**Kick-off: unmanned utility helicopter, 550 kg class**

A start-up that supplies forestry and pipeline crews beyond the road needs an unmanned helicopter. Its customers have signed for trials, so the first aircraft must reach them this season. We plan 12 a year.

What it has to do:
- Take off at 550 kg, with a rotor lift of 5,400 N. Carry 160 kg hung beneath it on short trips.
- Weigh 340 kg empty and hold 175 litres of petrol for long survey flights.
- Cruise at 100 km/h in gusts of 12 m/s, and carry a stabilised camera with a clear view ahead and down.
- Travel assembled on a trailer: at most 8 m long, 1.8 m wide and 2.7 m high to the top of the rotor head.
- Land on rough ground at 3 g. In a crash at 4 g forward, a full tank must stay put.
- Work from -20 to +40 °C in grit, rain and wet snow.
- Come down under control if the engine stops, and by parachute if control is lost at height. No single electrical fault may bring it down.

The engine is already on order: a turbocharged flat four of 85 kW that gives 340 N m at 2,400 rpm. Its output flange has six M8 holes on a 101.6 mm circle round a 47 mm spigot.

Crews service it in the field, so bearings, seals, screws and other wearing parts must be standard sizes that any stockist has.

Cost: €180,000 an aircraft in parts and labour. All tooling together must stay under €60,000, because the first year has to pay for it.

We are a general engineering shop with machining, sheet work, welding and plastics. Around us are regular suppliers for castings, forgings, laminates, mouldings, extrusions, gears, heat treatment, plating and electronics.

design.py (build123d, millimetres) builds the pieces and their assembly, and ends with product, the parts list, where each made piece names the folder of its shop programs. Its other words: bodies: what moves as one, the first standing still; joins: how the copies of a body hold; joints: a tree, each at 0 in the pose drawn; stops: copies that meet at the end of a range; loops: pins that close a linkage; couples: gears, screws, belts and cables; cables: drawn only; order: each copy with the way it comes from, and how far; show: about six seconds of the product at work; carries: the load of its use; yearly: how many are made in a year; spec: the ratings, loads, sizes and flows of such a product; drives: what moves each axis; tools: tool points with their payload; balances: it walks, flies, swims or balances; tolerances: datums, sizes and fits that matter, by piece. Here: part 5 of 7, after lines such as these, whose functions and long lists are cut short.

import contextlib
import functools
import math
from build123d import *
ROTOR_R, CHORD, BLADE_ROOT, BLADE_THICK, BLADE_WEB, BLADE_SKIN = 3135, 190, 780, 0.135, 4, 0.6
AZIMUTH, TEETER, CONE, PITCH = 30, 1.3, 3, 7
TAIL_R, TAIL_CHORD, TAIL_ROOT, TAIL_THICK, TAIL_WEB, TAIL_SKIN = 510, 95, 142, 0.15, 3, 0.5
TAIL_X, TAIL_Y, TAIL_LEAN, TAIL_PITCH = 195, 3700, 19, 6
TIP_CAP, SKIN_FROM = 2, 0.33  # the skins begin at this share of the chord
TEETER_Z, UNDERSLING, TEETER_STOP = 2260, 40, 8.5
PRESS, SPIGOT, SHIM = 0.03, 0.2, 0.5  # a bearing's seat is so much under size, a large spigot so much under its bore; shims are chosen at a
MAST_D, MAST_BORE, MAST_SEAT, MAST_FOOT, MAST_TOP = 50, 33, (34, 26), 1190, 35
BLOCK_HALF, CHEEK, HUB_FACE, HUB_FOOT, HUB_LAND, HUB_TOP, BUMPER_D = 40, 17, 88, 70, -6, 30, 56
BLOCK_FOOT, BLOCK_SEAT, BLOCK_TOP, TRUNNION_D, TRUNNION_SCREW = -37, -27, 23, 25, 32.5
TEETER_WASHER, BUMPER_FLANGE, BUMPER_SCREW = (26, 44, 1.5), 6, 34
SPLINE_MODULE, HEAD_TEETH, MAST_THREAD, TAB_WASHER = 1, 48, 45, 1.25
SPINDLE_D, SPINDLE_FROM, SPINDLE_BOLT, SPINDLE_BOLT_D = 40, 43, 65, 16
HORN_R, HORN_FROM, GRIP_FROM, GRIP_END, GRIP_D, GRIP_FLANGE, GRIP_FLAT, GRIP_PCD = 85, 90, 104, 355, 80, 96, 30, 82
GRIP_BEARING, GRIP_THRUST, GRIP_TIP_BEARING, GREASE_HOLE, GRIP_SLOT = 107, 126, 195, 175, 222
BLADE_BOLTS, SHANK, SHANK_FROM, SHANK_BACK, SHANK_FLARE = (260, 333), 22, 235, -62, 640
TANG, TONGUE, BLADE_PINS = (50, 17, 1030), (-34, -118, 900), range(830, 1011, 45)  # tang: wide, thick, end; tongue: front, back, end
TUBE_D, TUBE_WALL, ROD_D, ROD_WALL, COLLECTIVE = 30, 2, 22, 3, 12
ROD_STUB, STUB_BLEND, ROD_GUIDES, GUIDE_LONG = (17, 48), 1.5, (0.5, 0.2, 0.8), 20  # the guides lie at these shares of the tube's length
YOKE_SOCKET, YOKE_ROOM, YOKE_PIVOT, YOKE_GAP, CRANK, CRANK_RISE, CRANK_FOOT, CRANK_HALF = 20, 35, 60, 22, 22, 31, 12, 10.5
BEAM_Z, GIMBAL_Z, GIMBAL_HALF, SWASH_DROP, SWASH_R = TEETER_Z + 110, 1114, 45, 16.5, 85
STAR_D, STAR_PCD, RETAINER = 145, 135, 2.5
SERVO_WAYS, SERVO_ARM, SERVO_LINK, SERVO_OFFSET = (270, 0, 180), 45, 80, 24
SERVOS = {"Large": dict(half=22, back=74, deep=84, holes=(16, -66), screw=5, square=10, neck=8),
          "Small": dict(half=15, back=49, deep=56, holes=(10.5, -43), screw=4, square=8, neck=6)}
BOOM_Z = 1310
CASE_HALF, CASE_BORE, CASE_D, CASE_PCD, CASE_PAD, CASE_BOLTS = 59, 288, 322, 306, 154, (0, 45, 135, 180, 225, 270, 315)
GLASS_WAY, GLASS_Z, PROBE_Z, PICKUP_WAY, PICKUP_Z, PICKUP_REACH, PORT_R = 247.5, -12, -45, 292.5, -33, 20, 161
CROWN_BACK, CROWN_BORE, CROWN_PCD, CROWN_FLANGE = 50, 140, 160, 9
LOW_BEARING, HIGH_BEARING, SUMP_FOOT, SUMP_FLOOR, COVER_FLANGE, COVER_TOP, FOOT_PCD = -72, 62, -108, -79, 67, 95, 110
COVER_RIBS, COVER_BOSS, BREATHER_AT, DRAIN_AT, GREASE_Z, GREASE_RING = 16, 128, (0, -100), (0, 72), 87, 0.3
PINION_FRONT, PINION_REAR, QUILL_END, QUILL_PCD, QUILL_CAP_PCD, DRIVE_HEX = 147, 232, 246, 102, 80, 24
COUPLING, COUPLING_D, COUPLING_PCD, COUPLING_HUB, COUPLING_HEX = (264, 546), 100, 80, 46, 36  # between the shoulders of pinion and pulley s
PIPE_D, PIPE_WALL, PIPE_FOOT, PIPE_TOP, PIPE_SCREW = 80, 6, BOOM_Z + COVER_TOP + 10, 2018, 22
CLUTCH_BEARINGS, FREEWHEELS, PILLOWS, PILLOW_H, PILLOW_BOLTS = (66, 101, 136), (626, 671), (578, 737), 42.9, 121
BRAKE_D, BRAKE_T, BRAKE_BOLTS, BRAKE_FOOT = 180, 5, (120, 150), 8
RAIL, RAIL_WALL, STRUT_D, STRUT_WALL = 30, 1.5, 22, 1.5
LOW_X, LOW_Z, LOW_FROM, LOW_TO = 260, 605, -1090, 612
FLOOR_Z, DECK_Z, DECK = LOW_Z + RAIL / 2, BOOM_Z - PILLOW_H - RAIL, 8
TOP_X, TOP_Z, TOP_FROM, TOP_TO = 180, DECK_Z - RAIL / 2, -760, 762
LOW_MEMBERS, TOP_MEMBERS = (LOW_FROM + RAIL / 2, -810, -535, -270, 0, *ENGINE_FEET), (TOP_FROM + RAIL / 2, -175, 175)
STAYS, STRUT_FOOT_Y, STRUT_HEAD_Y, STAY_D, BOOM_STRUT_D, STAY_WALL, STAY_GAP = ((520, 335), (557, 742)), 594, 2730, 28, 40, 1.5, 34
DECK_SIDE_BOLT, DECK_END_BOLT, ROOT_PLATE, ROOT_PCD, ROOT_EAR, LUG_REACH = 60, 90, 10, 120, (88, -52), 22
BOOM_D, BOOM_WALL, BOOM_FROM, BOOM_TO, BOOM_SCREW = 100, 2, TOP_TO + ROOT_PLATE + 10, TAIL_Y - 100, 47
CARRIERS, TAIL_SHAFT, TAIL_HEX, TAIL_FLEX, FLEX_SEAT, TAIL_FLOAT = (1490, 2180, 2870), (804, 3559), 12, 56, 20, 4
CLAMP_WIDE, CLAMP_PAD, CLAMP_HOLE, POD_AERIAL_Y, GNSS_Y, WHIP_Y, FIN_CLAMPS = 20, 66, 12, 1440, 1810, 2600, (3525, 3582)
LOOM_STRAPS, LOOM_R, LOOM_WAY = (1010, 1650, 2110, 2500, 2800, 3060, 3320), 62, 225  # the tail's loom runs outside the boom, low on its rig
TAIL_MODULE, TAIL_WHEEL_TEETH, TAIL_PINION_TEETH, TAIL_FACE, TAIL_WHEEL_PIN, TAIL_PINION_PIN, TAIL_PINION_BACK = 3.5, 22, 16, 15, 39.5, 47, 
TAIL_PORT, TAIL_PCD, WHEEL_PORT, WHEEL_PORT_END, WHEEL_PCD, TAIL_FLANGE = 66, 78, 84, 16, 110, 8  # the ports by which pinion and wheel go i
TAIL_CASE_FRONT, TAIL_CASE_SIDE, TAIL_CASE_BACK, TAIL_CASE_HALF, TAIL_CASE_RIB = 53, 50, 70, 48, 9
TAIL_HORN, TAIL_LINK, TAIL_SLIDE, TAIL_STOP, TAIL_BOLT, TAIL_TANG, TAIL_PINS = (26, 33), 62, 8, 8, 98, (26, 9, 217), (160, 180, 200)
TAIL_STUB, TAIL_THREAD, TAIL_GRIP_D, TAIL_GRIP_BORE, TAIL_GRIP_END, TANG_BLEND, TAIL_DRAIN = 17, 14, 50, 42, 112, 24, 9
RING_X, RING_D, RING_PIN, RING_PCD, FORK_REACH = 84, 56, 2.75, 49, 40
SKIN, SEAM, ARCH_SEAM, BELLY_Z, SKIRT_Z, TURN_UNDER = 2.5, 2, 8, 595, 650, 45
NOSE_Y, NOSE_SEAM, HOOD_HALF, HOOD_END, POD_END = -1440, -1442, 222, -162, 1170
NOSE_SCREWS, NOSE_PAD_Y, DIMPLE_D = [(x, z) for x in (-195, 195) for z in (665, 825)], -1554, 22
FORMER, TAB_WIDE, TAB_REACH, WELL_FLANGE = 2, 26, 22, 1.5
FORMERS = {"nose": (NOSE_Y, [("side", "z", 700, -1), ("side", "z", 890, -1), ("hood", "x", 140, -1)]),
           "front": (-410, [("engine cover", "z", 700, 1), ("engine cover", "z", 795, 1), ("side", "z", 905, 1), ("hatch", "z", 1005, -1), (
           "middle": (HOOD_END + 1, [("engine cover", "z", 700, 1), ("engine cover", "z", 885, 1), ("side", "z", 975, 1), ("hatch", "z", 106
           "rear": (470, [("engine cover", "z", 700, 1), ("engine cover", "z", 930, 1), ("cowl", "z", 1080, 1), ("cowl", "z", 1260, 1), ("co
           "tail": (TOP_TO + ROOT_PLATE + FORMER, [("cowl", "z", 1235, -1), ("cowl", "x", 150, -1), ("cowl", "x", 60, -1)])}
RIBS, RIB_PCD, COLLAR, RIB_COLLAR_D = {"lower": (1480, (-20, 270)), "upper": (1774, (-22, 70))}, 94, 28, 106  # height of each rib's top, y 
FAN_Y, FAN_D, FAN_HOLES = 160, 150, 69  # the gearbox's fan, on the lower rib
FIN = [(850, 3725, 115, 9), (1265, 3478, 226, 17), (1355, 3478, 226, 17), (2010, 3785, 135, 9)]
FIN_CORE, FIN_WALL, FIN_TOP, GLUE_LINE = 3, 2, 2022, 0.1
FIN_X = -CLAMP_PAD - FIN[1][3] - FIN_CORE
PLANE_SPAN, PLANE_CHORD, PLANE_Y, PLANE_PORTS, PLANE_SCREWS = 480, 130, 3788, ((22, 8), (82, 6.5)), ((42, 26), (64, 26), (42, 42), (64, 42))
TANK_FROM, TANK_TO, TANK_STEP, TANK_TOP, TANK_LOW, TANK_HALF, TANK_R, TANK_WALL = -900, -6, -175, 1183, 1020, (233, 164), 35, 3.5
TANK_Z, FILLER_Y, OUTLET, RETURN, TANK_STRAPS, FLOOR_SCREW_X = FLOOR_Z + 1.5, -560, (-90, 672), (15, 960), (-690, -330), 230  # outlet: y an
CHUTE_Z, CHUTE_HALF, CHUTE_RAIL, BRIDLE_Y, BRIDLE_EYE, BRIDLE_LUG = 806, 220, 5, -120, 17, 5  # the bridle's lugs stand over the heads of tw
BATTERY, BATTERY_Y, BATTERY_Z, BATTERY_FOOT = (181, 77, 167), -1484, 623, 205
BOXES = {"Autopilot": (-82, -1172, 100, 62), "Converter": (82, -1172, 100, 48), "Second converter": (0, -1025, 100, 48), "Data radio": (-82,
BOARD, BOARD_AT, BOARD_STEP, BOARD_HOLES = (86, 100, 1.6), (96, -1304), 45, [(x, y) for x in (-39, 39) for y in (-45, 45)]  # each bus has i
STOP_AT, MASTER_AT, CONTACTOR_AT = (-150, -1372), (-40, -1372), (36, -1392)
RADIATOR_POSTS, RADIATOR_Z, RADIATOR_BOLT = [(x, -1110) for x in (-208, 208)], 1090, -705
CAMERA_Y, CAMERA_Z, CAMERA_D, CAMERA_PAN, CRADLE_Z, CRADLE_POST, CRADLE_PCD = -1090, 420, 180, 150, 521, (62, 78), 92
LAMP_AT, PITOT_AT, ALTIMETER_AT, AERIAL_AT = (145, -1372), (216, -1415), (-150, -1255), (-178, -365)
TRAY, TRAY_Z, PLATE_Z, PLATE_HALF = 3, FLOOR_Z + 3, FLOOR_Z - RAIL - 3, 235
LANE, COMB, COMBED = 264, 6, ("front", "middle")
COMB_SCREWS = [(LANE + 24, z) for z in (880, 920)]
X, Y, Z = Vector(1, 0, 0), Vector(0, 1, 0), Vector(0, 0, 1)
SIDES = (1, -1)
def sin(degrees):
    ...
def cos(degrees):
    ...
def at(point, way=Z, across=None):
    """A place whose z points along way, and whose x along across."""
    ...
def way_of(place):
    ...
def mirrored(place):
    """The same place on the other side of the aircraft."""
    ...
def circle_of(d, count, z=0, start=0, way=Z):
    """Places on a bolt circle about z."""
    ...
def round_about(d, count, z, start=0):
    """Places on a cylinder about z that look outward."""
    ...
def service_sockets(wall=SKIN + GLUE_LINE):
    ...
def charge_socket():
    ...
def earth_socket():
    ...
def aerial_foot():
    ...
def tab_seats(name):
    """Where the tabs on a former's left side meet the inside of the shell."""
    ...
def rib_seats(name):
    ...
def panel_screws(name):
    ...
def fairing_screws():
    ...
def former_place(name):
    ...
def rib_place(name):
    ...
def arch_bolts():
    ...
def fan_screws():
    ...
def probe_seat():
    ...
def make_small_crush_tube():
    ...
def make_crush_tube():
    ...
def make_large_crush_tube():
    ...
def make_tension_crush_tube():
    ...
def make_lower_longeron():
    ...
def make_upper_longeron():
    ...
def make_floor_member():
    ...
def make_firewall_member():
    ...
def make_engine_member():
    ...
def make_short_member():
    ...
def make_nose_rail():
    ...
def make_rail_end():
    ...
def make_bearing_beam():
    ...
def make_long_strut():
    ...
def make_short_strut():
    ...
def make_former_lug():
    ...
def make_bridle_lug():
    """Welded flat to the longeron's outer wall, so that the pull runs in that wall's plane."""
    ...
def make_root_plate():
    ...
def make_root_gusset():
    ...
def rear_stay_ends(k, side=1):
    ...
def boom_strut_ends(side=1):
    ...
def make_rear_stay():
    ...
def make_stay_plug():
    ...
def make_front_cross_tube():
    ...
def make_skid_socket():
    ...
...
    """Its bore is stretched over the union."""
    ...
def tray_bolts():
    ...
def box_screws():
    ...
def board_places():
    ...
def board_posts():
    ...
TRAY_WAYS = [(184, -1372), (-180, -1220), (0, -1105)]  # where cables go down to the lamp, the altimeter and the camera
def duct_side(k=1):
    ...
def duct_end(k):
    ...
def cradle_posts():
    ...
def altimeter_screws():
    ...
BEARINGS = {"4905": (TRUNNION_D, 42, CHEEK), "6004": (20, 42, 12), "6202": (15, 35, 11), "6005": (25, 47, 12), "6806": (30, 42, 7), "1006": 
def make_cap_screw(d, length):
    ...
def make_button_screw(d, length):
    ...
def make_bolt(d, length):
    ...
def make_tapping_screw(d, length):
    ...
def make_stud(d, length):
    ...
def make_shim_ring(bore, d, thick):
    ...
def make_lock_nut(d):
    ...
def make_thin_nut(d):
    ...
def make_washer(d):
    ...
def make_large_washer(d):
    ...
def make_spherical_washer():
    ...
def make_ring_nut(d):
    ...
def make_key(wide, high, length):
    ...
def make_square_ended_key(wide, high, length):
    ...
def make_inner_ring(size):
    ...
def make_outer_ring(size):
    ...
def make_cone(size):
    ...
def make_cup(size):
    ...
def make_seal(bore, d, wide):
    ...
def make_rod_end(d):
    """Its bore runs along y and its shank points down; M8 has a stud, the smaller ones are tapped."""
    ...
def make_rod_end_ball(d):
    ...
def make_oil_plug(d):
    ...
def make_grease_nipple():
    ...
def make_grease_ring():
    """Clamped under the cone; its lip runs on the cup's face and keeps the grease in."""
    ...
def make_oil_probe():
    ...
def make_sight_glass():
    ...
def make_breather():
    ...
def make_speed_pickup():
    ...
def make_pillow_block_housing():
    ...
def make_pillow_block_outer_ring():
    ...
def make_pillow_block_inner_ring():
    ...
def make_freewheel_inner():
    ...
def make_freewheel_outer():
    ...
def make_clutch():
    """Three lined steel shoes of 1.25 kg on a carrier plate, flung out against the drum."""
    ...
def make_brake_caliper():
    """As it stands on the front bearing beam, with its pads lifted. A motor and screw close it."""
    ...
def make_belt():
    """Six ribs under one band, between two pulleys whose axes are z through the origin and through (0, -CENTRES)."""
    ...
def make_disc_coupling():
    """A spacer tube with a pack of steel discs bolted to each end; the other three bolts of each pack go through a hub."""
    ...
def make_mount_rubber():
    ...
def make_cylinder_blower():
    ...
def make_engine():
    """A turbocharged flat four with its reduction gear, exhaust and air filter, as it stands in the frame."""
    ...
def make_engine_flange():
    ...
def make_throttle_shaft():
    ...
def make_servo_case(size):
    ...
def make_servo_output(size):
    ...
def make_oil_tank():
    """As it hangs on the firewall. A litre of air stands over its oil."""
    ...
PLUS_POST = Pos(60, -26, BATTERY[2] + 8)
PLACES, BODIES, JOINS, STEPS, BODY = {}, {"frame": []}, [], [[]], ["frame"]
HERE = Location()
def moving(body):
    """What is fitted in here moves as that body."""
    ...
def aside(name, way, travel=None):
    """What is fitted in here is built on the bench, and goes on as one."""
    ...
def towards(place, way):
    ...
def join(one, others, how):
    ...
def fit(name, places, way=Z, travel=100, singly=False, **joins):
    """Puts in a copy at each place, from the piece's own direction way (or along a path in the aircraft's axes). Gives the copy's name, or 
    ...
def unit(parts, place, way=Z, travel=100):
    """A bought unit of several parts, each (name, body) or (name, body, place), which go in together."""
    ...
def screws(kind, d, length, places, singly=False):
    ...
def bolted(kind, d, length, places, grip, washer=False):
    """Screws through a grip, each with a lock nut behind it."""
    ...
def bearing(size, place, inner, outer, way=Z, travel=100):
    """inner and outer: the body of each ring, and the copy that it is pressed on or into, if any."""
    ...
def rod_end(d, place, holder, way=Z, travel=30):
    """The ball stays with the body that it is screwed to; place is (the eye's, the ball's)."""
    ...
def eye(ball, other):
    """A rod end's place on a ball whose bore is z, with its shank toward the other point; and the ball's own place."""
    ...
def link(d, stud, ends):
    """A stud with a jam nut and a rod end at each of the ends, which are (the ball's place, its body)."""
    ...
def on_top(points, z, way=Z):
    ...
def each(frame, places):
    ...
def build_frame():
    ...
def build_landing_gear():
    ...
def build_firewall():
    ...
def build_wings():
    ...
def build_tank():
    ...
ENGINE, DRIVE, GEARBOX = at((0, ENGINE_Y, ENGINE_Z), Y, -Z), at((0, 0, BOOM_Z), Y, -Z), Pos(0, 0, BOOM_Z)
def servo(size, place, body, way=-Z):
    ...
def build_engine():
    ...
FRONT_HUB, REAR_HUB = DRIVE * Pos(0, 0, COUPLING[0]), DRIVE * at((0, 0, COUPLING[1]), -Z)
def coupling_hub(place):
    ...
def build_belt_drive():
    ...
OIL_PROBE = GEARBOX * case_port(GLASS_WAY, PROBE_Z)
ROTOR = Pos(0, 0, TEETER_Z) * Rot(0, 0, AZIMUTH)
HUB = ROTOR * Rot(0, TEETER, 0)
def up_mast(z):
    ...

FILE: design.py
def build_gearbox():
    level, along = lambda z: GEARBOX * Pos(0, 0, z), lambda y: DRIVE * Pos(0, 0, y)
    turned_over = Rot(0, 180, 0)
    with aside("gearbox", Z, 300):
        with moving("mast"):
            hub = fit("Crown hub", up_mast(BOOM_Z))
            fit("Crown wheel", GEARBOX * turned_over, -Z, 120)
            foot, mast = fit("Mast foot", up_mast(MAST_FOOT), -Z, 60, press=hub), fit("Mast", up_mast(MAST_FOOT), Z, 80, press=hub)
            screws("Cap screw", 8, 25, each(GEARBOX, circle_of(CROWN_PCD, 8, -CROWN_BACK - CROWN_FLANGE, 0, -Z)))
            low, high = level(LOW_BEARING - 21.75), level(HIGH_BEARING + 21.75) * turned_over
            fit("Cone 30210", low, -Z, 100, press=foot)
            fit("Grease ring", level(HIGH_BEARING), Z, 1000)
            fit("Cone 30210", high, -Z, 1000, press=mast)  # packed with grease
        with aside("sump", -Z, 120):
            sump = fit("Gearbox sump", GEARBOX)
            fit("Seal 50x72x8", level(SUMP_FOOT + 3), Z, 60, press=sump)
            fit("Shim ring 70x90x0.5", low * Pos(0, 0, -SHIM), Z, 60)
            fit("Cup 30210", low, Z, 60, press=sump)
        fit("Gearbox case", GEARBOX, Z, 1100)
        fit("Gearbox deck", Pos(0, 0, DECK_Z), -Z, 100)
        screws("Cap screw", 8, 30, each(GEARBOX, case_bolts(DECK_Z - BOOM_Z, -Z)))
        with aside("pinion", Y, 100):
            with moving("input shaft"):
                shaft = fit("Pinion shaft", DRIVE)
                front, rear = along(PINION_FRONT + QUILL_BEARING) * turned_over, along(PINION_REAR - QUILL_BEARING)
                fit("Shim ring 37x47x0.5", along(PINION_FRONT - SHIM), Z, 170)
                fit("Cone 32207", front, -Z, 170, press=shaft)
            with aside("pinion housing", Y, 170):
                housing = fit("Pinion housing", DRIVE)
                fit("Cup 32207", [front, rear], Z, 50, press=housing)
            with moving("input shaft"):
                fit("Cone 32207", rear, Z, 100, press=shaft)
                fit("Ring nut M30", along(PINION_REAR), Z, 80)
            with aside("pinion cap", Y, 80):
                cap = fit("Pinion cap", along(QUILL_END))
                fit("Seal 28x40x7", along(QUILL_END + 2), -Z, 20, press=cap)
            screws("Cap screw", 4, 14, each(along(QUILL_END), circle_of(QUILL_CAP_PCD, 4, 6)))
        screws("Cap screw", 8, 20, each(GEARBOX, quill_bolts(CASE_PAD + 12)))
        with moving("input shaft"):
            coupling_hub(FRONT_HUB)
        with aside("cover", Z, 1000):
            cover = fit("Gearbox cover", GEARBOX)
            fit("Shim ring 70x90x0.5", high * Pos(0, 0, -SHIM), Z, 60)
            fit("Cup 30210", high, Z, 60, press=cover)
            fit("Seal 50x72x8", level(COVER_TOP - 5), Z, 20, press=cover)
        screws("Cap screw", 8, 25, each(GEARBOX, case_bolts(COVER_FLANGE)))
        fit("Breather", GEARBOX * Pos(*BREATHER_AT, COVER_FLANGE), Z, 20)
        fit("Grease nipple", GEARBOX * grease_port(), Z, 20)
        fit("Oil plug M16", GEARBOX * at((*DRAIN_AT, SUMP_FLOOR), -Z), Z, 20)
        fit("Oil probe", OIL_PROBE, Z, 25)
        fit("Sight glass", GEARBOX * case_port(GLASS_WAY, GLASS_Z), Z, 20)
        fit("Speed pickup", GEARBOX * case_port(PICKUP_WAY, PICKUP_Z), Z, 25)  # its tip stands 0.9 from the crown wheel's teeth
        fit("Standpipe foot", level(COVER_TOP), Z, 1000)
        screws("Cap screw", 6, 16, each(level(COVER_TOP), circle_of(FOOT_PCD, 8, 8, 22.5)))
        fit("Standpipe", Pos(0, 0, PIPE_FOOT), Z, 1000)
        screws("Button screw", 6, 14, round_about(94, 4, PIPE_FOOT + PIPE_SCREW))
    bolted("Bolt", 8, 50, on_top(deck_bolts(), DECK_Z + DECK), DECK + RAIL, washer=True)
    with moving("input shaft"):
        fit("Disc coupling", FRONT_HUB * Pos(0, 0, COUPLING_HUB), -X, 150)
        for hub, disc in ((FRONT_HUB, 0), (REAR_HUB, BRAKE_T)):
            fit(f"Bolt M8x{20 + disc}", each(hub, circle_of(COUPLING_PCD, 3, COUPLING_HUB - 8 - disc, 0, -Z)), Z, 30, True)
    fit("Brake caliper", HERE, Z, 150)
    bolted("Bolt", 8, 50, on_top([(x, PILLOWS[0]) for x in BRAKE_BOLTS], DECK_Z, -Z), RAIL + BRAKE_FOOT, washer=True)


def well_nuts(seats, sheet):
    """Each swells behind the sheet as its screw is drawn up"""
    fit("Well nut", seats + [mirrored(seat) for seat in seats], Z, 20, press=sheet)


def build_formers():
    for name in ("middle", "front", "rear"):
        with aside(f"{name} former", [Z * 280, Y * math.copysign(1200, FORMERS[name][0])]):
            well_nuts(tab_seats(name), fit(f"{name.title()} former", former_place(name)))
            for side, k in [("Left", 1), ("Right", -1)] * (name in COMBED):
                fit(f"{side} loom comb", former_place(name) * Pos(0, 0, FORMER), Z, 50)
                bolted("Cap screw", 4, 14, each(former_place(name), on_top([(k * x, z) for x, z in COMB_SCREWS], FORMER + COMB)), FORMER + COMB)
        bolted("Button screw", 6, 16, [at((x, FORMERS[name][0] - FORMER, z), -Y) for x, z in arch_bolts()], FORMER + 3)
    with aside("tail former", Y, 200):
        well_nuts(tab_seats("tail"), fit("Tail former", former_place("tail")))
    screws("Button screw", 6, 10, [at((k * ROOT_EAR[0], FORMERS["tail"][0], BOOM_Z + ROOT_EAR[1]), Y) for k in SIDES])


AIR_PROBE = Pos(0, 0, RIBS["upper"][0]) * probe_seat()


def build_standpipe():
    for name, (z, _) in RIBS.items():
        with aside(f"{name} rib", Z, 900):
            well_nuts(rib_seats(name), fit(f"{name.title()} rib", rib_place(name)))
            fit("Rib collar", Pos(0, 0, z), Z, 50)
            screws("Cap screw", 4, 10, circle_of(RIB_PCD, 3, z - FORMER, 90, -Z))
            if name == "lower":
                fit("Gearbox fan", Pos(0, FAN_Y, z), Z, 50)
                bolted("Cap screw", 4, 14, on_top(fan_screws(), z + 5), FORMER + 5)
        screws("Set screw", 6, 12, round_about(PIPE_D + 24, 3, z + COLLAR / 2))
    fit("Air data probe", AIR_PROBE, Z, 20)
    with aside("mast collar", Z, 360):
        collar = fit("Mast collar", Pos(0, 0, PIPE_TOP))
        bearing("6010", Pos(0, 0, PIPE_TOP + 10), ("mast", "Mast-1"), ("frame", collar))
    screws("Button screw", 6, 14, round_about(PIPE_D, 4, PIPE_TOP - PIPE_SCREW))


def blade_frame(k):
    return HUB * Rot(0, 0, 180 * k) * FEATHER


def build_head():
    with moving("mast"):
        with aside("trunnion block", Z, 140):
            fit("Trunnion block", ROTOR)
            fit("Teeter bumper", ROTOR, -Z, 20)
            screws("Cap screw", 5, 16, each(ROTOR, bumper_screws(BLOCK_FOOT - BUMPER_FLANGE)))
        fit("Flanged bush 30x34x26", up_mast(MAST_FOOT - 2), -Z, 40, press="Mast foot-1")
    with aside("collective tube", Z, 1200), moving("collective"):
        tube, length = fit("Collective tube", up_mast(TUBE_FOOT)), TUBE_TOP - TUBE_FOOT
        for share in ROD_GUIDES:
            fit("Rod guide", up_mast(TUBE_FOOT + round(share * length) - GUIDE_LONG / 2), Z if share > 0.5 else -Z, length / 2 + 30, press=tube)
        fit("Tube guide", up_mast(TUBE_FOOT + (length - GUIDE_LONG) / 2), -Z, length / 2 + 30, glue=tube)
    with moving("mast"):
        fit("Flanged bush 30x34x26", ROTOR * at((0, 0, MAST_TOP + 2), -Z), -Z, 80, press="Mast-1")
    with aside("hub", Z, 200):
        with moving("hub"):
            hub = fit("Hub", HUB)
            for place in round_about(2 * HUB_GAP, 2, 0, 90):
                bearing("4905", HUB * place, ("mast", None), ("hub", hub), Z, 30)
            screws("Set screw", 6, 6, each(HUB, cheek_plugs()))
        for k in range(2):
            grip, along = f"grip {k + 1}", lambda z: blade_frame(k) * SPAN * Pos(0, 0, z)
            with aside(grip, way_of(along(0)), 60), moving(grip):
                with moving("hub"):
                    spindle = fit("Spindle", along(0), press=hub)
                unit([("Housing washer 81208", grip), ("Shaft washer 81208", "hub")], along(GRIP_THRUST), -Z, 120)
                fit("Thrust spacer", along(GRIP_BEARING + BEARINGS["1008"][2]), -Z)
                bearing("1008", along(GRIP_BEARING), ("hub", spindle), (grip, None), -Z)
                bearing("1006", along(GRIP_TIP_BEARING), ("hub", spindle), (grip, None))
                fit("Grip", along(0) * Rot(0, 0, PITCH), Z, 120)
                with aside(f"horn {k + 1}", -way_of(along(0)), 80):
                    fit("Seal 40x52x7", along(GRIP_FROM - 7), Z, 20, press=fit("Pitch horn", along(HORN_FROM)))
                screws("Cap screw", 6, 20, each(along(HORN_FROM), circle_of(GRIP_PCD, 8, 6.5, PITCH, -Z)))  # class 12.9: they carry the blade's 60 kN
                screws("Set screw", 10, 8, [along(GREASE_HOLE) * Rot(0, 0, PITCH) * at((GRIP_D / 2, 0, 0), X)])
            with moving("hub"):
                bolted("Fitted bolt", SPINDLE_BOLT_D, 90, [HUB * Rot(0, 0, 180 * k) * spindle_bolt()], HUB_FOOT + HUB_LAND)
    with moving("mast"):
        fit("Thrust washer", each(ROTOR, round_about(2 * BLOCK_HALF, 2, 0, 90)), [Z * 70])
        fit("Trunnion", each(ROTOR, round_about(0, 2, 0, 90)), Z, 60)
        screws("Cap screw", 6, 16, each(ROTOR, trunnion_screws()))
        fit("Tab washer", ROTOR * Pos(0, 0, BLOCK_TOP), Z, 160)  # its tabs and their groove are left out
        fit(f"Ring nut M{MAST_THREAD}", ROTOR * Pos(0, 0, BLOCK_TOP + TAB_WASHER), Z, 160)
    for k in range(2):
        with moving(f"grip {k + 1}"):
            fit("Horn pin", blade_frame(k) * SPAN * Pos(HORN_R, UNDERSLING), -Z, 30)


def build_controls():
    ends = {"beam": up_mast(BEAM_Z), "gimbal": up_mast(GIMBAL_Z) * Rot(0, 180, 0)}  # z points away from the mast's middle
    with moving("cyclic rod"):
        rod = fit("Cyclic rod", up_mast(ROD_FOOT), Z, 1300)
    with moving("collective"):
        for end in ends.values():
            fit("Control yoke", end * Pos(0, 0, -YOKE_PIVOT), Z, 50)
            screws("Cap screw", 6, 10, each(end, round_about(44, 2, YOKE_SOCKET / 2 - YOKE_PIVOT, 90)))
    with moving("cyclic rod"):
        for name, end in ends.items():
            with aside(f"crank of the {name}", [way_of(end) * (ROD_STUB[1] + 4), towards(end, Y * -400)]):
                fit("Bush 6x8x8", end * at((-4, CRANK, 0), X), Z, 15, press=fit("Cyclic crank", end * Pos(0, 0, -CRANK_RISE), press=rod))
            fit("Hard dowel 5x22", end * at((-ROD_D / 2, 0, -ROD_PIN), X), Z, 40, press=rod)
    for (body, end), name in zip(ends.items(), ("Walking beam", "Gimbal")):
        with moving(body):
            with aside(body, way_of(end), 40):
                rocker = fit(name, end)
                fit("Flanged bush 8x10x9.5", [end * at((k * (ROCKER_HALF + 1), 0, 0), -X * k) for k in SIDES], -Z, 15, press=rocker)
            fit("Hard dowel 6x20", end * at((-10, CRANK, 0), X), Z, 30, press=rocker)
        with moving("collective"):
            fit("Shoulder screw 8x30", end * at((-YOKE_GAP / 2, 0, 0), X), Z, 50)
    for k, turn in enumerate((0, 180)):
        ball, top = blade_frame(k) * SPAN * Pos(HORN_R, UNDERSLING), ends["beam"] * Rot(0, 0, turn) * at((0, HORN_R, 0), X)
        with aside(f"pitch link {k + 1}", towards(top, X), 40), moving(f"pitch link {k + 1}"):
            link(6, 70, [(top, "beam"), (ball, f"grip {k + 1}")])
        with moving("beam"):
            bolted("Cap screw", 6, 30, [top * Pos(0, 0, ROCKER_HALF)], 2 * ROCKER_HALF)
        with moving(f"grip {k + 1}"):
            screws("Cap screw", 6, 20, [ball * at((0, 0, -4.5), -Z)])


STAR = Pos(0, 0, GIMBAL_Z - SWASH_DROP)
SERVO_NAMES = ("front", "left", "right")


def star_ball(way):
    return STAR * Rot(0, 0, way) * at((SWASH_R, 0, 0), X)


def arm_ball(way):
    return servo_place(way) * Pos(-SERVO_ARM, 0, SERVO_OFFSET)


def build_swashplate():
    with aside("swashplate", [Z * -24, Y * 72, X * 600]):
        with moving("swash star"):
            star = fit("Swash star", STAR)
        bearing("6820", STAR * Pos(0, 0, -6.5), ("swash ring", None), ("swash star", star))
        with moving("swash star"):
            fit("Swash retainer", STAR * Pos(0, 0, 6.5), Z, 20)
            screws("Cap screw", 4, 12, each(STAR, star_screws(6.5 + RETAINER)))
        with moving("swash ring"):
            inner = fit("Swash ring", up_mast(GIMBAL_Z), Z, 60)
            fit("Bush 8x10x8", each(up_mast(GIMBAL_Z), round_about(2 * GIMBAL_HALF + 2.6, 2, 0, 90)), Z, 15, press=inner)
            fit("Circlip 100x3", STAR * Pos(0, 0, -9.55), -Z, 20, snap=inner)
    with moving("gimbal"):
        fit("Shoulder screw 8x10", each(up_mast(GIMBAL_Z), round_about(2 * GIMBAL_HALF, 2, 0, 90)), Z, 30)
    for name, way in zip(SERVO_NAMES, SERVO_WAYS):
        place, arm, rod = servo_place(way), f"{name} arm", f"{name} link"
        fit("Servo bracket", place, -Y, 40)
        way_out = [Z * -100, towards(place, X * 1200)]
        fit("Cap screw M6x10", bracket_screws(way), way_out, singly=True)
        servo("Large", place, arm, [towards(place, Z * -30), *way_out] if name == "front" else -Z)
        with moving(arm):
            fit("Servo arm", place * Pos(0, 0, 8), Z, 20)
            fit("Large washer M5", place * Pos(0, 0, 16), Z, 10)
            screws("Button screw", 5, 10, [place * Pos(0, 0, 17)])
        top, foot = arm_ball(way), star_ball(way)
        with aside(rod, towards(place, X + Z * 0.6), 40), moving(rod):
            if name == "front":
                fit("Guide link", top)
                fit("Stud M6x40", at((top.position + foot.position) / 2 + Z * 20), -Z, 20)
                fit("Thin nut M6", at(top.position - Z * 33), -Z, 30)
                fit("Thin nut M6", at(foot.position + Z * 30), -Z, 30)
                rod_end(6, eye(foot, top.position), "swash star")
            else:
                link(6, 40, [(top, arm), (foot, "swash star")])
        with moving(arm):
            if name == "front":
                fit("Shoulder screw 8x16", top * Pos(0, 0, -8), Z, 40)
            else:
                fit("Ball spacer", top * Pos(0, 0, -8), [Z * 25])
                screws("Cap screw", 6, 20, [top * Pos(0, 0, 4.5)])
        with moving("swash star"):
            fit("Ball spacer", foot * Pos(0, 0, -8), [Z * -25])
            screws("Cap screw", 6, 25, [foot * Pos(0, 0, 4.5)])

BOOM, TAIL = at((0, BOOM_FROM, BOOM_Z), Y, X), at((0, TAIL_Y, BOOM_Z), Y, -Z)
TAIL_SPAN = Vector(0, -sin(TAIL_LEAN), cos(TAIL_LEAN))
TAIL_OUTPUT = at((0, TAIL_Y, BOOM_Z), X, TAIL_SPAN)
TAIL_ROTOR = at((TAIL_X, TAIL_Y, BOOM_Z), TAIL_SPAN, TAIL_SPAN.cross(X))


def build_boom():
    fit("Boom socket", BOOM, Z, 100)
    fit("Washer M8", each(BOOM, circle_of(ROOT_PCD, 6)), Z, 10)
    screws("Cap screw", 8, 20, each(BOOM, circle_of(ROOT_PCD, 6, 1.6)))
    with aside("boom", Y, 200):
        boom = fit("Boom", BOOM)
        for y, pads in sorted([(y, Z) for y in (POD_AERIAL_Y, GNSS_Y, WHIP_Y)] + [(y, X) for y in (STRUT_HEAD_Y, *FIN_CLAMPS)] + [(y, None) for y in LOOM_STRAPS], key=lambda clamp: clamp[0]):
            if pads is None:
                fit("Loom strap", at((0, y, BOOM_Z), Y, (cos(LOOM_WAY), 0, sin(LOOM_WAY))), Z, BOOM_TO - y + 30, clamp=boom)
                continue
            place = at((0, y - CLAMP_WIDE / 2, BOOM_Z), Y, pads)
            fit("Boom clamp", place, Z, BOOM_TO - y + 30, clamp=boom)
            screws("Cap screw", 6, 25, [place * at((12, -63, CLAMP_WIDE / 2), X)])
        with aside("tail shaft", Y, 2900):
            with moving("input shaft"):
                shaft = fit("Tail shaft", DRIVE * Pos(0, 0, TAIL_SHAFT[0] + TAIL_FLEX - FLEX_SEAT))
            for y in CARRIERS:
                with aside(f"carrier at {y}", Y, TAIL_SHAFT[1] - y + 30):
                    carrier = fit("Bearing carrier", BOOM * Pos(0, 0, y - BOOM_FROM))
                    inner, _ = bearing("6005", BOOM * Pos(0, 0, y - BOOM_FROM - 6), ("input shaft", None), ("frame", carrier))
                    with moving("input shaft"):
                        fit("Bearing sleeve", BOOM * Pos(0, 0, y - BOOM_FROM), -Z, 30, press=inner, glue=shaft)
                    join(fit("Carrier ring", BOOM * Pos(0, 0, y - BOOM_FROM), Z, 20, snap=carrier), boom, "press")
            with moving("input shaft"):
                for end in (DRIVE * Pos(0, 0, TAIL_SHAFT[0]), DRIVE * at((0, 0, TAIL_SHAFT[1]), -Z)):
                    discs = fit("Tail disc coupling", end, -Z, 40)
                    fit("Tail coupling", end, -Z, 40)
                    fit("Dowel 6x40", [end * at((-20, 0, z), X) for z in (FLEX_SEAT / 2, TAIL_FLEX - FLEX_SEAT / 2)], Z, 50, press=discs)
    screws("Button screw", 6, 10, each(BOOM, boom_screws()[:6]))


def stay(name, ends, label, way_in):
    """A tube with a plug and a rod end in each end."""
    a, b = ends
    way = (b - a).normalized()
    side = X * math.copysign(1, a.X)
    d, plug, length = (STAY_D, "Stay plug", 35) if name == "Rear stay" else (BOOM_STRUT_D, "Strut plug", 50)
    fit("Washer M8", [at(end - side * 7.6, side) for end in ends], Z, 20, True)
    with aside(label, way_in, 60):
        fit(name, at(a + way * STAY_GAP, way, Z))
        for here, other in (ends, ends[::-1]):
            out = (here - other).normalized()
            mouth = at(here - out * STAY_GAP, out, Z)
            fit(plug, mouth, Z, 60)
            bolted("Cap screw", 5, length, [mouth * at((d / 2, 0, -34), X)], d)
            with aside(f"{label} end {ends.index(here) + 1}", out, 40):
                rod_end(8, eye(at(here, side), other), None)
                fit("Thin nut M8", mouth * Pos(0, 0, 6), -Z, 30)
    return [at(end + side * 6, side) for end in ends]


def build_stays():
    for k in SIDES:
        for i in range(2):
            bolted("Cap screw", 8, 55, stay("Rear stay", rear_stay_ends(i, k), f"stay {i + 1} {'left' if k > 0 else 'right'}", X * k), RAIL + 13.6)


def build_struts():
    for k in SIDES:
        foot, head = stay("Boom strut", boom_strut_ends(k), f"{'left' if k > 0 else 'right'} strut", -Z)
        bolted("Cap screw", 8, 55, [foot], RAIL + 13.6)
        screws("Cap screw", 8, 25, [head])


def tail_ball(k):
    return TAIL_ROTOR * Rot(0, 180 * k, 0) * at((TAIL_HORN[1], 0, TAIL_HORN[0]), -Z)


SLIDER = TAIL_OUTPUT * Rot(0, 0, SLIDER_TURN)


def slider_ball(k):
    return SLIDER * round_about(2 * SLIDER_R, 2, TAIL_X - TAIL_LINK)[k]


def build_tail_gearbox():
    along, out = lambda z: TAIL * Pos(0, 0, z), lambda z: TAIL_OUTPUT * Pos(0, 0, z)
    nut = BOOM_TO - TAIL_Y + 2
    with aside("tail gearbox", Y, 100):
        case = fit("Tail gearcase", TAIL_CASE)
        bearing("6202", out(-TAIL_PINION_BACK - BEARINGS["6202"][2]), ("tail rotor", None), ("frame", case), Z, 130)
        with aside("tail output", X, 130), moving("tail rotor"):
            shaft = fit("Tail output shaft", TAIL_OUTPUT)
            pinion = fit("Tail pinion", at((0, TAIL_Y, BOOM_Z), -X, -Y), Z, 50)
            fit("Hard dowel 5x24", out(-TAIL_PINION_PIN) * at((-12, 0, 0), X), Z, 30, press=pinion)
        with aside("tail cover", X, 190):
            cover = fit("Tail gear cover", TAIL_CASE)
            bearing("6004", out(TAIL_CASE_SIDE - 5), ("tail rotor", shaft), ("frame", cover), -Z)
            fit("Seal 20x35x7", out(59), Z, 20, press=cover)
        screws("Cap screw", 5, 16, each(TAIL_CASE, circle_of(TAIL_PCD, 4, TAIL_CASE_SIDE + TAIL_FLANGE, 45)))
        with aside("tail input", -Y, 60):
            housing = fit("Tail housing", TAIL * Rot(0, 0, -90))
            fit("Seal 25x35x7", along(-TAIL_CASE_FRONT - 15), Z, 40, press=housing)
            bearing("6004", along(-TAIL_CASE_FRONT - 7), ("input shaft", None), ("frame", housing))
            with moving("input shaft"):
                shaft = fit("Tail input shaft", TAIL, Z, 130)
                fit("Tail input spacer", along(nut + BEARINGS["6004"][2]), -Z, 110)
                bearing("6004", along(nut), ("input shaft", shaft), ("frame", housing), -Z)
                fit("Fine nut M16", along(nut - 8), -Z, 70)
                wheel = fit("Tail wheel", at((0, TAIL_Y, BOOM_Z), -Y, Z), -Z, 50)
                fit("Hard dowel 5x24", along(-TAIL_WHEEL_PIN) * at((-12, 0, 0), X), Z, 45, press=wheel)
        screws("Cap screw", 5, 20, each(TAIL, circle_of(WHEEL_PCD, 4, -TAIL_CASE_FRONT - TAIL_FLANGE, 45, -Z)))
        fit("Sight glass", TAIL_CASE * at((TAIL_CASE_HALF, 0, 8), X), Z, 20)
        fit("Breather", TAIL_CASE * at((0, TAIL_CASE_HALF, 8), Y), Z, 20)
        fit("Oil plug M8", TAIL_CASE * at((TAIL_DRAIN, -TAIL_CASE_HALF, 8), -Y), Z, 20)
    screws("Button screw", 6, 10, each(BOOM, boom_screws()[6:]))


def skins(name, foil, span, under):
    upper, lower = (fit(name, span * place, Z * k, 20, glue=under) for place, k in zip(skin_places(foil), SIDES))
    join(lower, upper, "glue")


def build_tail_rotor():
    with moving("tail rotor"):
        fit("Key 6x4x28", SLIDER * Rot(0, 0, 90) * Pos(7.3, 0, 102), X, 20)
    collar = TAIL_CASE * Pos(0, 0, RING_X)
    with aside("pitch slider", X, 150):
        with moving("pitch ring"):
            outer = fit("Pitch ring", collar)
            bearing("6806", collar * Pos(0, 0, -3.5), ("pitch slider", "Pitch slider-1"), ("pitch ring", outer), -Z)
            fit("Large washer M3", each(collar, ring_screws(-3.5)), Z, 10)
            screws("Cap screw", 3, 8, each(collar, ring_screws(-4.5)))
        with moving("pitch slider"):
            fit("Circlip 30x1.5", collar * Pos(0, 0, -5.05), -Z, 20, snap=fit("Pitch slider", SLIDER, Z, 40))
        with moving("pitch fork"):
            fit("Pitch fork", TAIL_SERVO, -Y, 100)
            fit("Dog screw", each(TAIL_SERVO, fork_pins()), Z, 20)
    with aside("tail hub", X, 50):
        with moving("tail hub"):
            hub = fit("Tail hub", TAIL_ROTOR)
            fit("Bush 8x10x8", [TAIL_ROTOR * at((k * (TAIL_HUB - 8), 0, 0), X * k) for k in SIDES], Z, 15, press=hub)
        for k in range(2):
            grip, arm = f"tail grip {k + 1}", TAIL_ROTOR * Rot(0, 180 * k, 0)
            with moving(grip):
                with aside(grip, way_of(arm), 70):
                    sleeve = fit("Tail grip", arm)
                    fit("Bush 17x19x15", arm * Pos(0, 0, TAIL_HUB + TAIL_SEAL + 0.3), -Z, 25, press=sleeve)
                    fit("Bush 17x19x15", arm * Pos(0, 0, TAIL_THRUST - 15.2), Z, 90, press=sleeve)
                    fit("Seal 17x23x3", arm * Pos(0, 0, TAIL_HUB + 0.1), -Z, 10, press=sleeve)
                unit([("Housing washer 81105", grip), ("Shaft washer 81105", "tail hub")], arm * Pos(0, 0, TAIL_THRUST), Z, 70)
                with moving("tail hub"):
                    fit("Thrust collar", arm * Pos(0, 0, TAIL_NUT), Z, 60)
                    fit("Metal lock nut", arm * Pos(0, 0, TAIL_NUT + TAIL_COLLAR), Z, 60)
                screws("Set screw", 5, 5, [arm * tail_grease_plug()])
                pitched = arm * Rot(0, 0, TAIL_PITCH)
                with aside(f"tail blade {k + 1}", way_of(arm), 50):
                    root = fit("Tail blade root", pitched)
                    span = pitched * at((0, 0, 0), Y, Z)
                    spar = fit("Tail spar", span, X, 100, glue=root)
                    fit("Dowel 6x14", [span * Pos(x, 0, -7) for x in TAIL_PINS], Z, 20, press=root)
                    skins("Tail skin", TAIL_FOIL, span, [spar, fit("Tail core", span, -Y, 20, glue=spar)])
                    fit("Tail tip cap", pitched * Pos(0, 0, TAIL_R - TIP_CAP), Z, 10, glue=spar)
                bolted("Cap screw", 8, 65, [pitched * at((TAIL_GRIP_D / 2, 0, TAIL_BOLT), X)], TAIL_GRIP_D)
    with moving("tail rotor"):
        fit("Hard dowel 8x36", TAIL_ROTOR * at((-TAIL_HUB, 0, 0), X), Z, 50, press="Tail output shaft-1")
        screws("Set screw", 6, 10, [TAIL_OUTPUT * Pos(0, 0, TAIL_X + 14)])
    for k in range(2):
        grip, rod, top, foot = f"tail grip {k + 1}", f"tail link {k + 1}", tail_ball(k), slider_ball(k)
        with aside(rod, towards(TAIL_ROTOR * Rot(0, 180 * k, 0), X), 40), moving(rod):
            link(5, 28, [(top, grip), (foot, "pitch slider")])
        for ball, body in ((top, grip), (foot, "pitch slider")):
            with moving(body):
                fit("Small spacer", ball * Pos(0, 0, -7), [X * (25 if ball is top else -12)])
                screws("Button screw", 5, 20, [ball * Pos(0, 0, 4)])
    with aside("tail servo", -Z, 120):
        fit("Tail servo bracket", TAIL_SERVO)
        servo("Large", TAIL_SERVO, "pitch fork")
    screws("Cap screw", 6, 12, [TAIL_CASE * place * Pos(0, 0, 4) for place in tail_servo_screws()])
    with moving("pitch fork"):
        top = TAIL_SERVO * Pos(0, 0, 2 * FORK_RISE - SERVOS["Large"]["neck"])
        fit("Washer M5", top, Z, 10)
        screws("Cap screw", 5, 90, [top * Pos(0, 0, 1)])


def build_fin():
    fin = at((FIN_X, 0, 0), X, Y)
    with aside("fin", -X, 100):
        core = fit("Fin core", fin)
        fit("Tail spur", fin, Z, 30, weld=core)
        fit("Fin spacer", each(fin, on_top(fin_bolts(), FIN_CORE) + on_top(fin_bolts(), 0, -Z)), Z, 20, glue=core)
        fit("Left fin skin", fin * Pos(0, 0, FIN_CORE), Z, 80, glue=core)
        fit("Right fin skin", fin, -Z, 40, glue=core)
        plane = fin * Pos(PLANE_Y, FIN_TOP)
        fit("Tailplane", plane, Y, 20)
        fit("Tapping screw 4.2x9.5", [plane * at((y, -FIN_CORE, x), -Y) for y, x in PLANE_SCREWS], Z, 15)
        for k in SIDES:
            fit("Tip plate", plane * Pos(0, 0, k * (PLANE_SPAN / 2 + 1) - 1), Z * k, 20)
            fit("Tapping screw 4.2x13", each(plane, on_top(PLANE_PORTS, k * (PLANE_SPAN / 2 + 2), Z * k)), Z, 20)
    heads = each(fin, on_top(fin_bolts(), -FIN[1][3], -Z))
    fit("Washer M8", heads, Z, 10)
    screws("Cap screw", 8, 50, [head * Pos(0, 0, 1.6) for head in heads])
    for name, y, way in (("Video aerial", POD_AERIAL_Y, -Z), ("Satnav aerial", GNSS_Y, Z), ("Blade aerial", WHIP_Y, -Z)):
        foot = at(Vector(0, y, BOOM_Z) + way * CLAMP_PAD, way, X * way.Z)
        fit(name, foot, Z, 30)
        screws("Cap screw", 8, 16, [foot * Pos(k * CLAMP_HOLE, 0, 5) for k in SIDES])


CAMERA = Pos(0, CAMERA_Y, CAMERA_Z) * Rot(0, 0, CAMERA_PAN)


def battery_place(side):
    return Pos(side * (BATTERY[0] / 2 + 0.1), BATTERY_Y, BATTERY_Z)


def build_equipment():
    with aside("avionics", [Z * 14, Y * -500]):
        tray = fit("Avionics tray", Pos(0, 0, FLOOR_Z))
        fit("Grommet 22", on_top(TRAY_WAYS, TRAY_Z), Z, 10, press=tray)
        for name, (x, y, _, _) in BOXES.items():
            fit(name.removeprefix("Second ").capitalize(), Pos(x, y, TRAY_Z))
        fit("Starter contactor", Pos(*CONTACTOR_AT, TRAY_Z))
        bolted("Cap screw", 4, 12, on_top(box_screws(), TRAY_Z + 3), TRAY + 3)
        fit("Standoff", on_top(board_posts(), FLOOR_Z), -Z, 20, press=tray)
        fit("Power board", on_top(board_places(), FLOOR_Z + 8), Z, 100)
        screws("Cap screw", 3, 8, on_top(board_posts(), FLOOR_Z + 8 + BOARD[2]))
        for name, spot in (("Stop button", STOP_AT), ("Master switch", MASTER_AT)):
            fit(name, at((*spot, FLOOR_Z), -Z), Z, 60)
            fit("Switch nut", Pos(*spot, TRAY_Z), Z, 60)
        fit("Radiator post", on_top(RADIATOR_POSTS, TRAY_Z), Z, 200)
        screws("Button screw", 6, 12, on_top(RADIATOR_POSTS, FLOOR_Z, -Z))
    fit("Tapping screw 4.2x13", on_top([(k * FLOOR_SCREW_X, LOW_MEMBERS[0]) for k in SIDES], TRAY_Z), Z, 20)
    with aside("payload plate", -Z, 100):
        plate = fit("Payload plate", Pos(0, 0, PLATE_Z))
        fit("Grommet 22", on_top(TRAY_WAYS, PLATE_Z + TRAY), Z, 10, press=plate)
        fit("Buffer 20x20", on_top(cradle_posts(), PLATE_Z - 20), -Z, 30)
        fit("Landing lamp", Pos(*LAMP_AT, PLATE_Z), -Z, 30)
        fit("Pitot tube", Pos(*PITOT_AT, PLATE_Z), -Z, 30)
        fit("Lock nut M6", on_top(cradle_posts() + [LAMP_AT, PITOT_AT], PLATE_Z + TRAY), Z, 20)
        fit("Altimeter", Pos(*ALTIMETER_AT, PLATE_Z), -Z, 30)
        screws("Cap screw", 4, 10, on_top(altimeter_screws(), PLATE_Z + TRAY))
    fit("Parachute post", on_top(tray_bolts(), TRAY_Z), Z, 200)
    screws("Cap screw", 6, 50, on_top(tray_bolts(), PLATE_Z, -Z))
    fit("Parachute", HERE, Z, 300)
    screws("Cap screw", 6, 16, on_top(tray_bolts(), CHUTE_Z + CHUTE_RAIL))
    with aside("radiator", Z, 300):
        core = fit("Radiator", HERE)
        for name, places in (("Duct side", [duct_side(k) for k in SIDES]), ("Duct front", duct_end(-1)), ("Duct back", duct_end(1))):
            fit(name, places, Y, 30, glue=core)
    screws("Button screw", 6, 12, on_top(RADIATOR_POSTS, RADIATOR_Z + 3))
    bolted("Bolt", 8, 45, on_top([(k * TOP_X, RADIATOR_BOLT) for k in SIDES], DECK_Z + 4), RAIL + 4)
    fit("Cradle sleeve", on_top(cradle_posts(), CRADLE_Z + TRAY), -Z, 30)
    cradle = Pos(0, CAMERA_Y, CRADLE_Z)
    with aside("camera", -Z, 100):
        unit([("Camera base", "frame", cradle * Pos(0, 0, TRAY)), ("Camera yoke", "camera yoke"), ("Camera ball", "camera ball")], CAMERA)
        fit("Camera cradle", cradle, -Y, 200)
        bolted("Cap screw", 4, 16, each(cradle, circle_of(CRADLE_PCD, 4, TRAY + 6, 45)), TRAY + 6)
    screws("Cap screw", 6, 55, on_top(cradle_posts(), CRADLE_Z, -Z))


def build_left_side():
    with aside("left side", X, 500):
        side = fit("Left side", HERE)
        fit("Service panel", HERE, -X, 100, glue=side)
        fit("Parachute door", HERE, X, 100, glue=side)
        for name, places in (("Data socket", service_sockets()), ("Charging socket", [charge_socket()]), ("Earthing socket", [earth_socket()])):
            fit(name, places, Z, 40, True)
            fit("Switch nut", [place * at((0, 0, -SKIN - 0.3), -Z) for place in places], Z, 40, True)


def build_shell():
    with aside("nose former", -Y, 100):
        well_nuts(tab_seats("nose"), fit("Nose former", former_place("nose")))
        fit("Nose post", [at((x, NOSE_Y - FORMER, z), -Y) for x, z in NOSE_SCREWS], Z, 20)
        screws("Button screw", 6, 12, [at((x, NOSE_Y, z), Y) for x, z in NOSE_SCREWS])
    with aside("batteries", -Y, 200):
        fit("Battery tray", Pos(0, BATTERY_Y, BATTERY_Z - TRAY))
        fit("Battery", [battery_place(k) for k in SIDES], Z, 200, True)
        fit("Fuse block", [battery_place(k) * PLUS_POST for k in SIDES], Z, 20)
        screws("Cap screw", 5, 16, [battery_place(k) * PLUS_POST * Pos(0, 0, 10) for k in SIDES])
        fit("Battery strap", Pos(0, BATTERY_Y, BATTERY_Z), Z, 200)
        bolted("Cap screw", 6, 16, on_top([(k * BATTERY_FOOT, BATTERY_Y) for k in SIDES], BATTERY_Z + 2), TRAY + 2)
    screws("Cap screw", 8, 16, [at((k * DECK_END_BOLT, NOSE_Y - FORMER - TRAY, LOW_Z), -Y) for k in SIDES])
    for name in ("engine cover", "cowl", "side", "hatch"):
        heads = panel_screws(name)
        for side, k, places in (("Left", 1, heads), ("Right", -1, [mirrored(head) for head in heads])):
            if (side, name) == ("Left", "side"):
                build_left_side()
            else:
                fit(f"{side} {name}", HERE, X * k, 500)
            screws("Button screw", 5, 16, places)
    with aside("hood", [Vector(0, -40, 30), Y * -600]):
        hood = fit("Hood", HERE)
        foot = aerial_foot() * Pos(0, 0, WELL_FLANGE)
        fit("Well nut", foot, Z, 20, press=hood)
        fit("Whip aerial", foot, Z, 20)
    screws("Button screw", 5, 16, panel_screws("hood") + [mirrored(head) for head in panel_screws("hood")])
    fit("Filler neck", Pos(0, FILLER_Y, TANK_TOP + FILLER_HIGH), Z, 250, snap="Fuel tank-1")  # a rubber ring swells under the rim of the tank's mouth
    fit("Nose cap", HERE, -Y, 200)
    screws("Button screw", 6, 12, [at((x, NOSE_PAD_Y, z), -Y) for x, z in NOSE_SCREWS])
    for side, k, places in (("Left", 1, fairing_screws()), ("Right", -1, [mirrored(head) for head in fairing_screws()])):
        fit(f"{side} fairing", HERE, X * k, 300)
        screws("Button screw", 5, 16, places)


def build_blades():
    for k in range(2):
        span = blade_frame(k) * Rot(PITCH, 0, 0)
        with moving(f"grip {k + 1}"):
            with aside(f"blade {k + 1}", towards(span, X), 150):
                root = fit("Blade shank", span)
                spar = fit("Main spar", span, X, 350, glue=root)
                fit("Dowel 10x24", [span * Pos(x, 0, -12) for x in BLADE_PINS], Z, 30, press=root)
                fit("Nose weight", span, X, 2400, glue=spar)
                core = fit("Main core", span, -Y, 100, glue=spar)
                skins("Main skin", MAIN_FOIL, span, [spar, root, core, fit("Trailing strip", span, -Y, 30, glue=core)])
                fit("Main tip cap", span * at((ROTOR_R - TIP_CAP, 0, 0), X, Y), Z, 10, glue=spar)
            bolted("Fitted bolt", 12, 80, [span * Pos(x, 0, GRIP_FLAT) for x in BLADE_BOLTS], 2 * GRIP_FLAT)


for stage in (build_frame, build_firewall, build_engine, build_belt_drive, build_gearbox, build_stays, build_landing_gear, build_standpipe, build_head, build_controls, build_swashplate,
              build_wings, build_tank, build_formers, build_boom, build_struts, build_tail_gearbox, build_tail_rotor, build_fin, build_equipment, build_shell, build_blades):
    stage()

if __name__ == "__main__":
    assembly = Compound(children=[
        *[place * make_lower_longeron() for place in PLACES["Lower longeron"]],  # Lower longeron
        *[place * make_crush_tube() for place in PLACES["Crush tube"]],  # Crush tube
        *[place * make_small_crush_tube() for place in PLACES["Small crush tube"]],  # Small crush tube
        *[place * make_floor_member() for place in PLACES["Floor member"]],  # Floor member
        PLACES["Firewall member"][0] * make_firewall_member(),  # Firewall member-1
        *[place * make_engine_member() for place in PLACES["Engine member"]],  # Engine member
        *[place * make_nose_rail() for place in PLACES["Nose rail"]],  # Nose rail
        *[place * make_rail_end() for place in PLACES["Rail end"]],  # Rail end
        *[place * make_long_strut() for place in PLACES["Long strut"]],  # Long strut
        *[place * make_short_strut() for place in PLACES["Short strut"]],  # Short strut
        *[place * make_upper_longeron() for place in PLACES["Upper longeron"]],  # Upper longeron
        *[place * make_short_member() for place in PLACES["Short member"]],  # Short member
        *[place * make_bearing_beam() for place in PLACES["Bearing beam"]],  # Bearing beam
        *[place * make_large_crush_tube() for place in PLACES["Large crush tube"]],  # Large crush tube
        PLACES["Tension crush tube"][0] * make_tension_crush_tube(),  # Tension crush tube-1
        PLACES["Root plate"][0] * make_root_plate(),  # Root plate-1
        *[place * make_root_gusset() for place in PLACES["Root gusset"]],  # Root gusset
        *[place * make_former_lug() for place in PLACES["Former lug"]],  # Former lug
        *[place * make_bridle_lug() for place in PLACES["Bridle lug"]],  # Bridle lug
        PLACES["Tank floor"][0] * make_tank_floor(),  # Tank floor-1
        *[place * make_tank_pad() for place in PLACES["Tank pad"]],  # Tank pad
        *[place * make_tapping_screw(4.2, 13) for place in PLACES["Tapping screw 4.2x13"]],  # Tapping screw 4.2x13
        PLACES["Firewall"][0] * make_firewall(),  # Firewall-1
        PLACES["Return seal"][0] * make_return_seal(),  # Return seal-1
        *[place * make_bolt(6, 40) for place in PLACES["Bolt M6x40"]],  # Bolt M6x40
        *[place * make_lock_nut(6) for place in PLACES["Lock nut M6"]],  # Lock nut M6
        PLACES["Oil tank"][0] * make_oil_tank(),  # Oil tank-1
        *[place * make_button_screw(6, 12) for place in PLACES["Button screw M6x12"]],  # Button screw M6x12
        *[place * make_mount_shim() for place in PLACES["Mount shim"]],  # Mount shim
        *[place * make_mount_rubber() for place in PLACES["Mount rubber"]],  # Mount rubber
        PLACES["Engine"][0] * make_engine(),  # Engine-1
        PLACES["Engine flange"][0] * make_engine_flange(),  # Engine flange-1
        PLACES["Throttle shaft"][0] * make_throttle_shaft(),  # Throttle shaft-1
        PLACES["Throttle plate"][0] * make_throttle_plate(),  # Throttle plate-1
        PLACES["Small servo"][0] * make_servo_case("Small"),  # Small servo-1
        PLACES["Small servo output"][0] * make_servo_output("Small"),  # Small servo output-1
        *[place * make_button_screw(4, 12) for place in PLACES["Button screw M4x12"]],  # Button screw M4x12
        *[place * make_cap_screw(6, 16) for place in PLACES["Cap screw M6x16"]],  # Cap screw M6x16
        *[place * make_mount_sleeve() for place in PLACES["Mount sleeve"]],  # Mount sleeve
        *[place * make_mount_washer() for place in PLACES["Mount washer"]],  # Mount washer
        *[place * make_bolt(8, 120) for place in PLACES["Bolt M8x120"]],  # Bolt M8x120
        *[place * make_lock_nut(8) for place in PLACES["Lock nut M8"]],  # Lock nut M8
        PLACES["Cylinder blower"][0] * make_cylinder_blower(),  # Cylinder blower-1
        *[place * make_cap_screw(5, 12) for place in PLACES["Cap screw M5x12"]],  # Cap screw M5x12
        PLACES["Clutch shaft"][0] * make_clutch_shaft(),  # Clutch shaft-1
        PLACES["Clutch"][0] * make_clutch(),  # Clutch-1
        *[place * make_cap_screw(8, 25) for place in PLACES["Cap screw M8x25"]],  # Cap screw M8x25
        PLACES["Clutch pulley"][0] * make_clutch_pulley(),  # Clutch pulley-1
        *[place * make_inner_ring("6206") for place in PLACES["Inner ring 6206"]],  # Inner ring 6206
        *[place * make_outer_ring("6206") for place in PLACES["Outer ring 6206"]],  # Outer ring 6206
        *[place * make_clutch_spacer() for place in PLACES["Clutch spacer"]],  # Clutch spacer
        PLACES["Clutch drum"][0] * make_clutch_drum(),  # Clutch drum-1
        *[place * make_button_screw(6, 16) for place in PLACES["Button screw M6x16"]],  # Button screw M6x16
        PLACES["Tension housing"][0] * make_tension_housing(),  # Tension housing-1
        PLACES["Inner ring 2206"][0] * make_inner_ring("2206"),  # Inner ring 2206-1
        PLACES["Outer ring 2206"][0] * make_outer_ring("2206"),  # Outer ring 2206-1
        PLACES["Ring nut M25"][0] * make_ring_nut(25),  # Ring nut M25-1
        PLACES["Spherical washer"][0] * make_spherical_washer(),  # Spherical washer-1
        *[place * make_thin_nut(16) for place in PLACES["Thin nut M16"]],  # Thin nut M16
        PLACES["Stud M16x310"][0] * make_stud(16, 310),  # Stud M16x310-1
        PLACES["Input shaft"][0] * make_input_shaft(),  # Input shaft-1
        PLACES["Square-ended key 12x8x67"][0] * make_square_ended_key(12, 8, 67),  # Square-ended key 12x8x67-1
        PLACES["Upper pulley"][0] * make_upper_pulley(),  # Upper pulley-1
        *[place * make_freewheel_inner() for place in PLACES["Freewheel inner race"]],  # Freewheel inner race
        *[place * make_freewheel_outer() for place in PLACES["Freewheel outer race"]],  # Freewheel outer race
        PLACES["Freewheel spacer"][0] * make_freewheel_spacer(),  # Freewheel spacer-1
        PLACES["Key 10x6x67"][0] * make_key(10, 6, 67),  # Key 10x6x67-1
        *[place * make_large_washer(5) for place in PLACES["Large washer M5"]],  # Large washer M5
        *[place * make_button_screw(5, 10) for place in PLACES["Button screw M5x10"]],  # Button screw M5x10
        PLACES["Ring nut M35"][0] * make_ring_nut(35),  # Ring nut M35-1
        *[place * make_pillow_block_housing() for place in PLACES["Pillow block housing"]],  # Pillow block housing
        *[place * make_pillow_block_outer_ring() for place in PLACES["Pillow block outer ring"]],  # Pillow block outer ring
        *[place * make_pillow_block_inner_ring() for place in PLACES["Pillow block inner ring"]],  # Pillow block inner ring
        PLACES["Brake disc"][0] * make_brake_disc(),  # Brake disc-1
        *[place * make_coupling_hub() for place in PLACES["Coupling hub"]],  # Coupling hub
        *[place * make_end_washer() for place in PLACES["End washer"]],  # End washer
        *[place * make_bolt(8, 16) for place in PLACES["Bolt M8x16"]],  # Bolt M8x16
        *[place * make_bolt(12, 65) for place in PLACES["Bolt M12x65"]],  # Bolt M12x65
        *[place * make_washer(12) for place in PLACES["Washer M12"]],  # Washer M12
        *[place * make_lock_nut(12) for place in PLACES["Lock nut M12"]],  # Lock nut M12
        PLACES["Belt"][0] * make_belt(),  # Belt-1
        PLACES["Crown hub"][0] * make_crown_hub(),  # Crown hub-1
        PLACES["Crown wheel"][0] * make_crown_wheel(),  # Crown wheel-1
        PLACES["Mast foot"][0] * make_mast_foot(),  # Mast foot-1
        PLACES["Mast"][0] * make_mast(),  # Mast-1
        *[place * make_cone("30210") for place in PLACES["Cone 30210"]],  # Cone 30210
        PLACES["Grease ring"][0] * make_grease_ring(),  # Grease ring-1
        PLACES["Gearbox sump"][0] * make_gearbox_sump(),  # Gearbox sump-1
        *[place * make_seal(50, 72, 8) for place in PLACES["Seal 50x72x8"]],  # Seal 50x72x8
        *[place * make_shim_ring(70, 90, 0.5) for place in PLACES["Shim ring 70x90x0.5"]],  # Shim ring 70x90x0.5
        *[place * make_cup("30210") for place in PLACES["Cup 30210"]],  # Cup 30210
        PLACES["Gearbox case"][0] * make_gearbox_case(),  # Gearbox case-1
        PLACES["Gearbox deck"][0] * make_gearbox_deck(),  # Gearbox deck-1
        *[place * make_cap_screw(8, 30) for place in PLACES["Cap screw M8x30"]],  # Cap screw M8x30
        PLACES["Pinion shaft"][0] * make_pinion_shaft(),  # Pinion shaft-1
        PLACES["Shim ring 37x47x0.5"][0] * make_shim_ring(37, 47, 0.5),  # Shim ring 37x47x0.5-1
        *[place * make_cone("32207") for place in PLACES["Cone 32207"]],  # Cone 32207
        PLACES["Pinion housing"][0] * make_pinion_housing(),  # Pinion housing-1
        *[place * make_cup("32207") for place in PLACES["Cup 32207"]],  # Cup 32207
        PLACES["Ring nut M30"][0] * make_ring_nut(30),  # Ring nut M30-1
        PLACES["Pinion cap"][0] * make_pinion_cap(),  # Pinion cap-1
        PLACES["Seal 28x40x7"][0] * make_seal(28, 40, 7),  # Seal 28x40x7-1
        *[place * make_cap_screw(4, 14) for place in PLACES["Cap screw M4x14"]],  # Cap screw M4x14
        *[place * make_cap_screw(8, 20) for place in PLACES["Cap screw M8x20"]],  # Cap screw M8x20
        PLACES["Gearbox cover"][0] * make_gearbox_cover(),  # Gearbox cover-1
        *[place * make_breather() for place in PLACES["Breather"]],  # Breather
        PLACES["Grease nipple"][0] * make_grease_nipple(),  # Grease nipple-1
        PLACES["Oil plug M16"][0] * make_oil_plug(16),  # Oil plug M16-1
        PLACES["Oil probe"][0] * make_oil_probe(),  # Oil probe-1
        *[place * make_sight_glass() for place in PLACES["Sight glass"]],  # Sight glass

        PLACES["Speed pickup"][0] * make_speed_pickup(),  # Speed pickup-1
        PLACES["Standpipe foot"][0] * make_standpipe_foot(),  # Standpipe foot-1
        PLACES["Standpipe"][0] * make_standpipe(),  # Standpipe-1
        *[place * make_button_screw(6, 14) for place in PLACES["Button screw M6x14"]],  # Button screw M6x14
        *[place * make_bolt(8, 50) for place in PLACES["Bolt M8x50"]],  # Bolt M8x50
        *[place * make_washer(8) for place in PLACES["Washer M8"]],  # Washer M8
        PLACES["Disc coupling"][0] * make_disc_coupling(),  # Disc coupling-1
        *[place * make_bolt(8, 20) for place in PLACES["Bolt M8x20"]],  # Bolt M8x20
        *[place * make_bolt(8, 25) for place in PLACES["Bolt M8x25"]],  # Bolt M8x25
        PLACES["Brake caliper"][0] * make_brake_caliper(),  # Brake caliper-1
        *[place * make_rear_stay() for place in PLACES["Rear stay"]],  # Rear stay
        *[place * make_stay_plug() for place in PLACES["Stay plug"]],  # Stay plug
        *[place * make_cap_screw(5, 35) for place in PLACES["Cap screw M5x35"]],  # Cap screw M5x35
        *[place * make_lock_nut(5) for place in PLACES["Lock nut M5"]],  # Lock nut M5
        *[place * make_rod_end(8) for place in PLACES["Rod end M8"]],  # Rod end M8
        *[place * make_rod_end_ball(8) for place in PLACES["Rod end ball M8"]],  # Rod end ball M8
        *[place * make_thin_nut(8) for place in PLACES["Thin nut M8"]],  # Thin nut M8
        *[place * make_cap_screw(8, 55) for place in PLACES["Cap screw M8x55"]],  # Cap screw M8x55
        *[place * make_front_saddle() for place in PLACES["Front saddle"]],  # Front saddle
        PLACES["Front cross tube"][0] * make_front_cross_tube(),  # Front cross tube-1
        *[place * make_cargo_clamp() for place in PLACES["Cargo clamp"]],  # Cargo clamp
        *[place * make_bolt(8, 100) for place in PLACES["Bolt M8x100"]],  # Bolt M8x100
        *[place * make_skid_socket() for place in PLACES["Skid socket"]],  # Skid socket
        *[place * make_bolt(8, 55) for place in PLACES["Bolt M8x55"]],  # Bolt M8x55
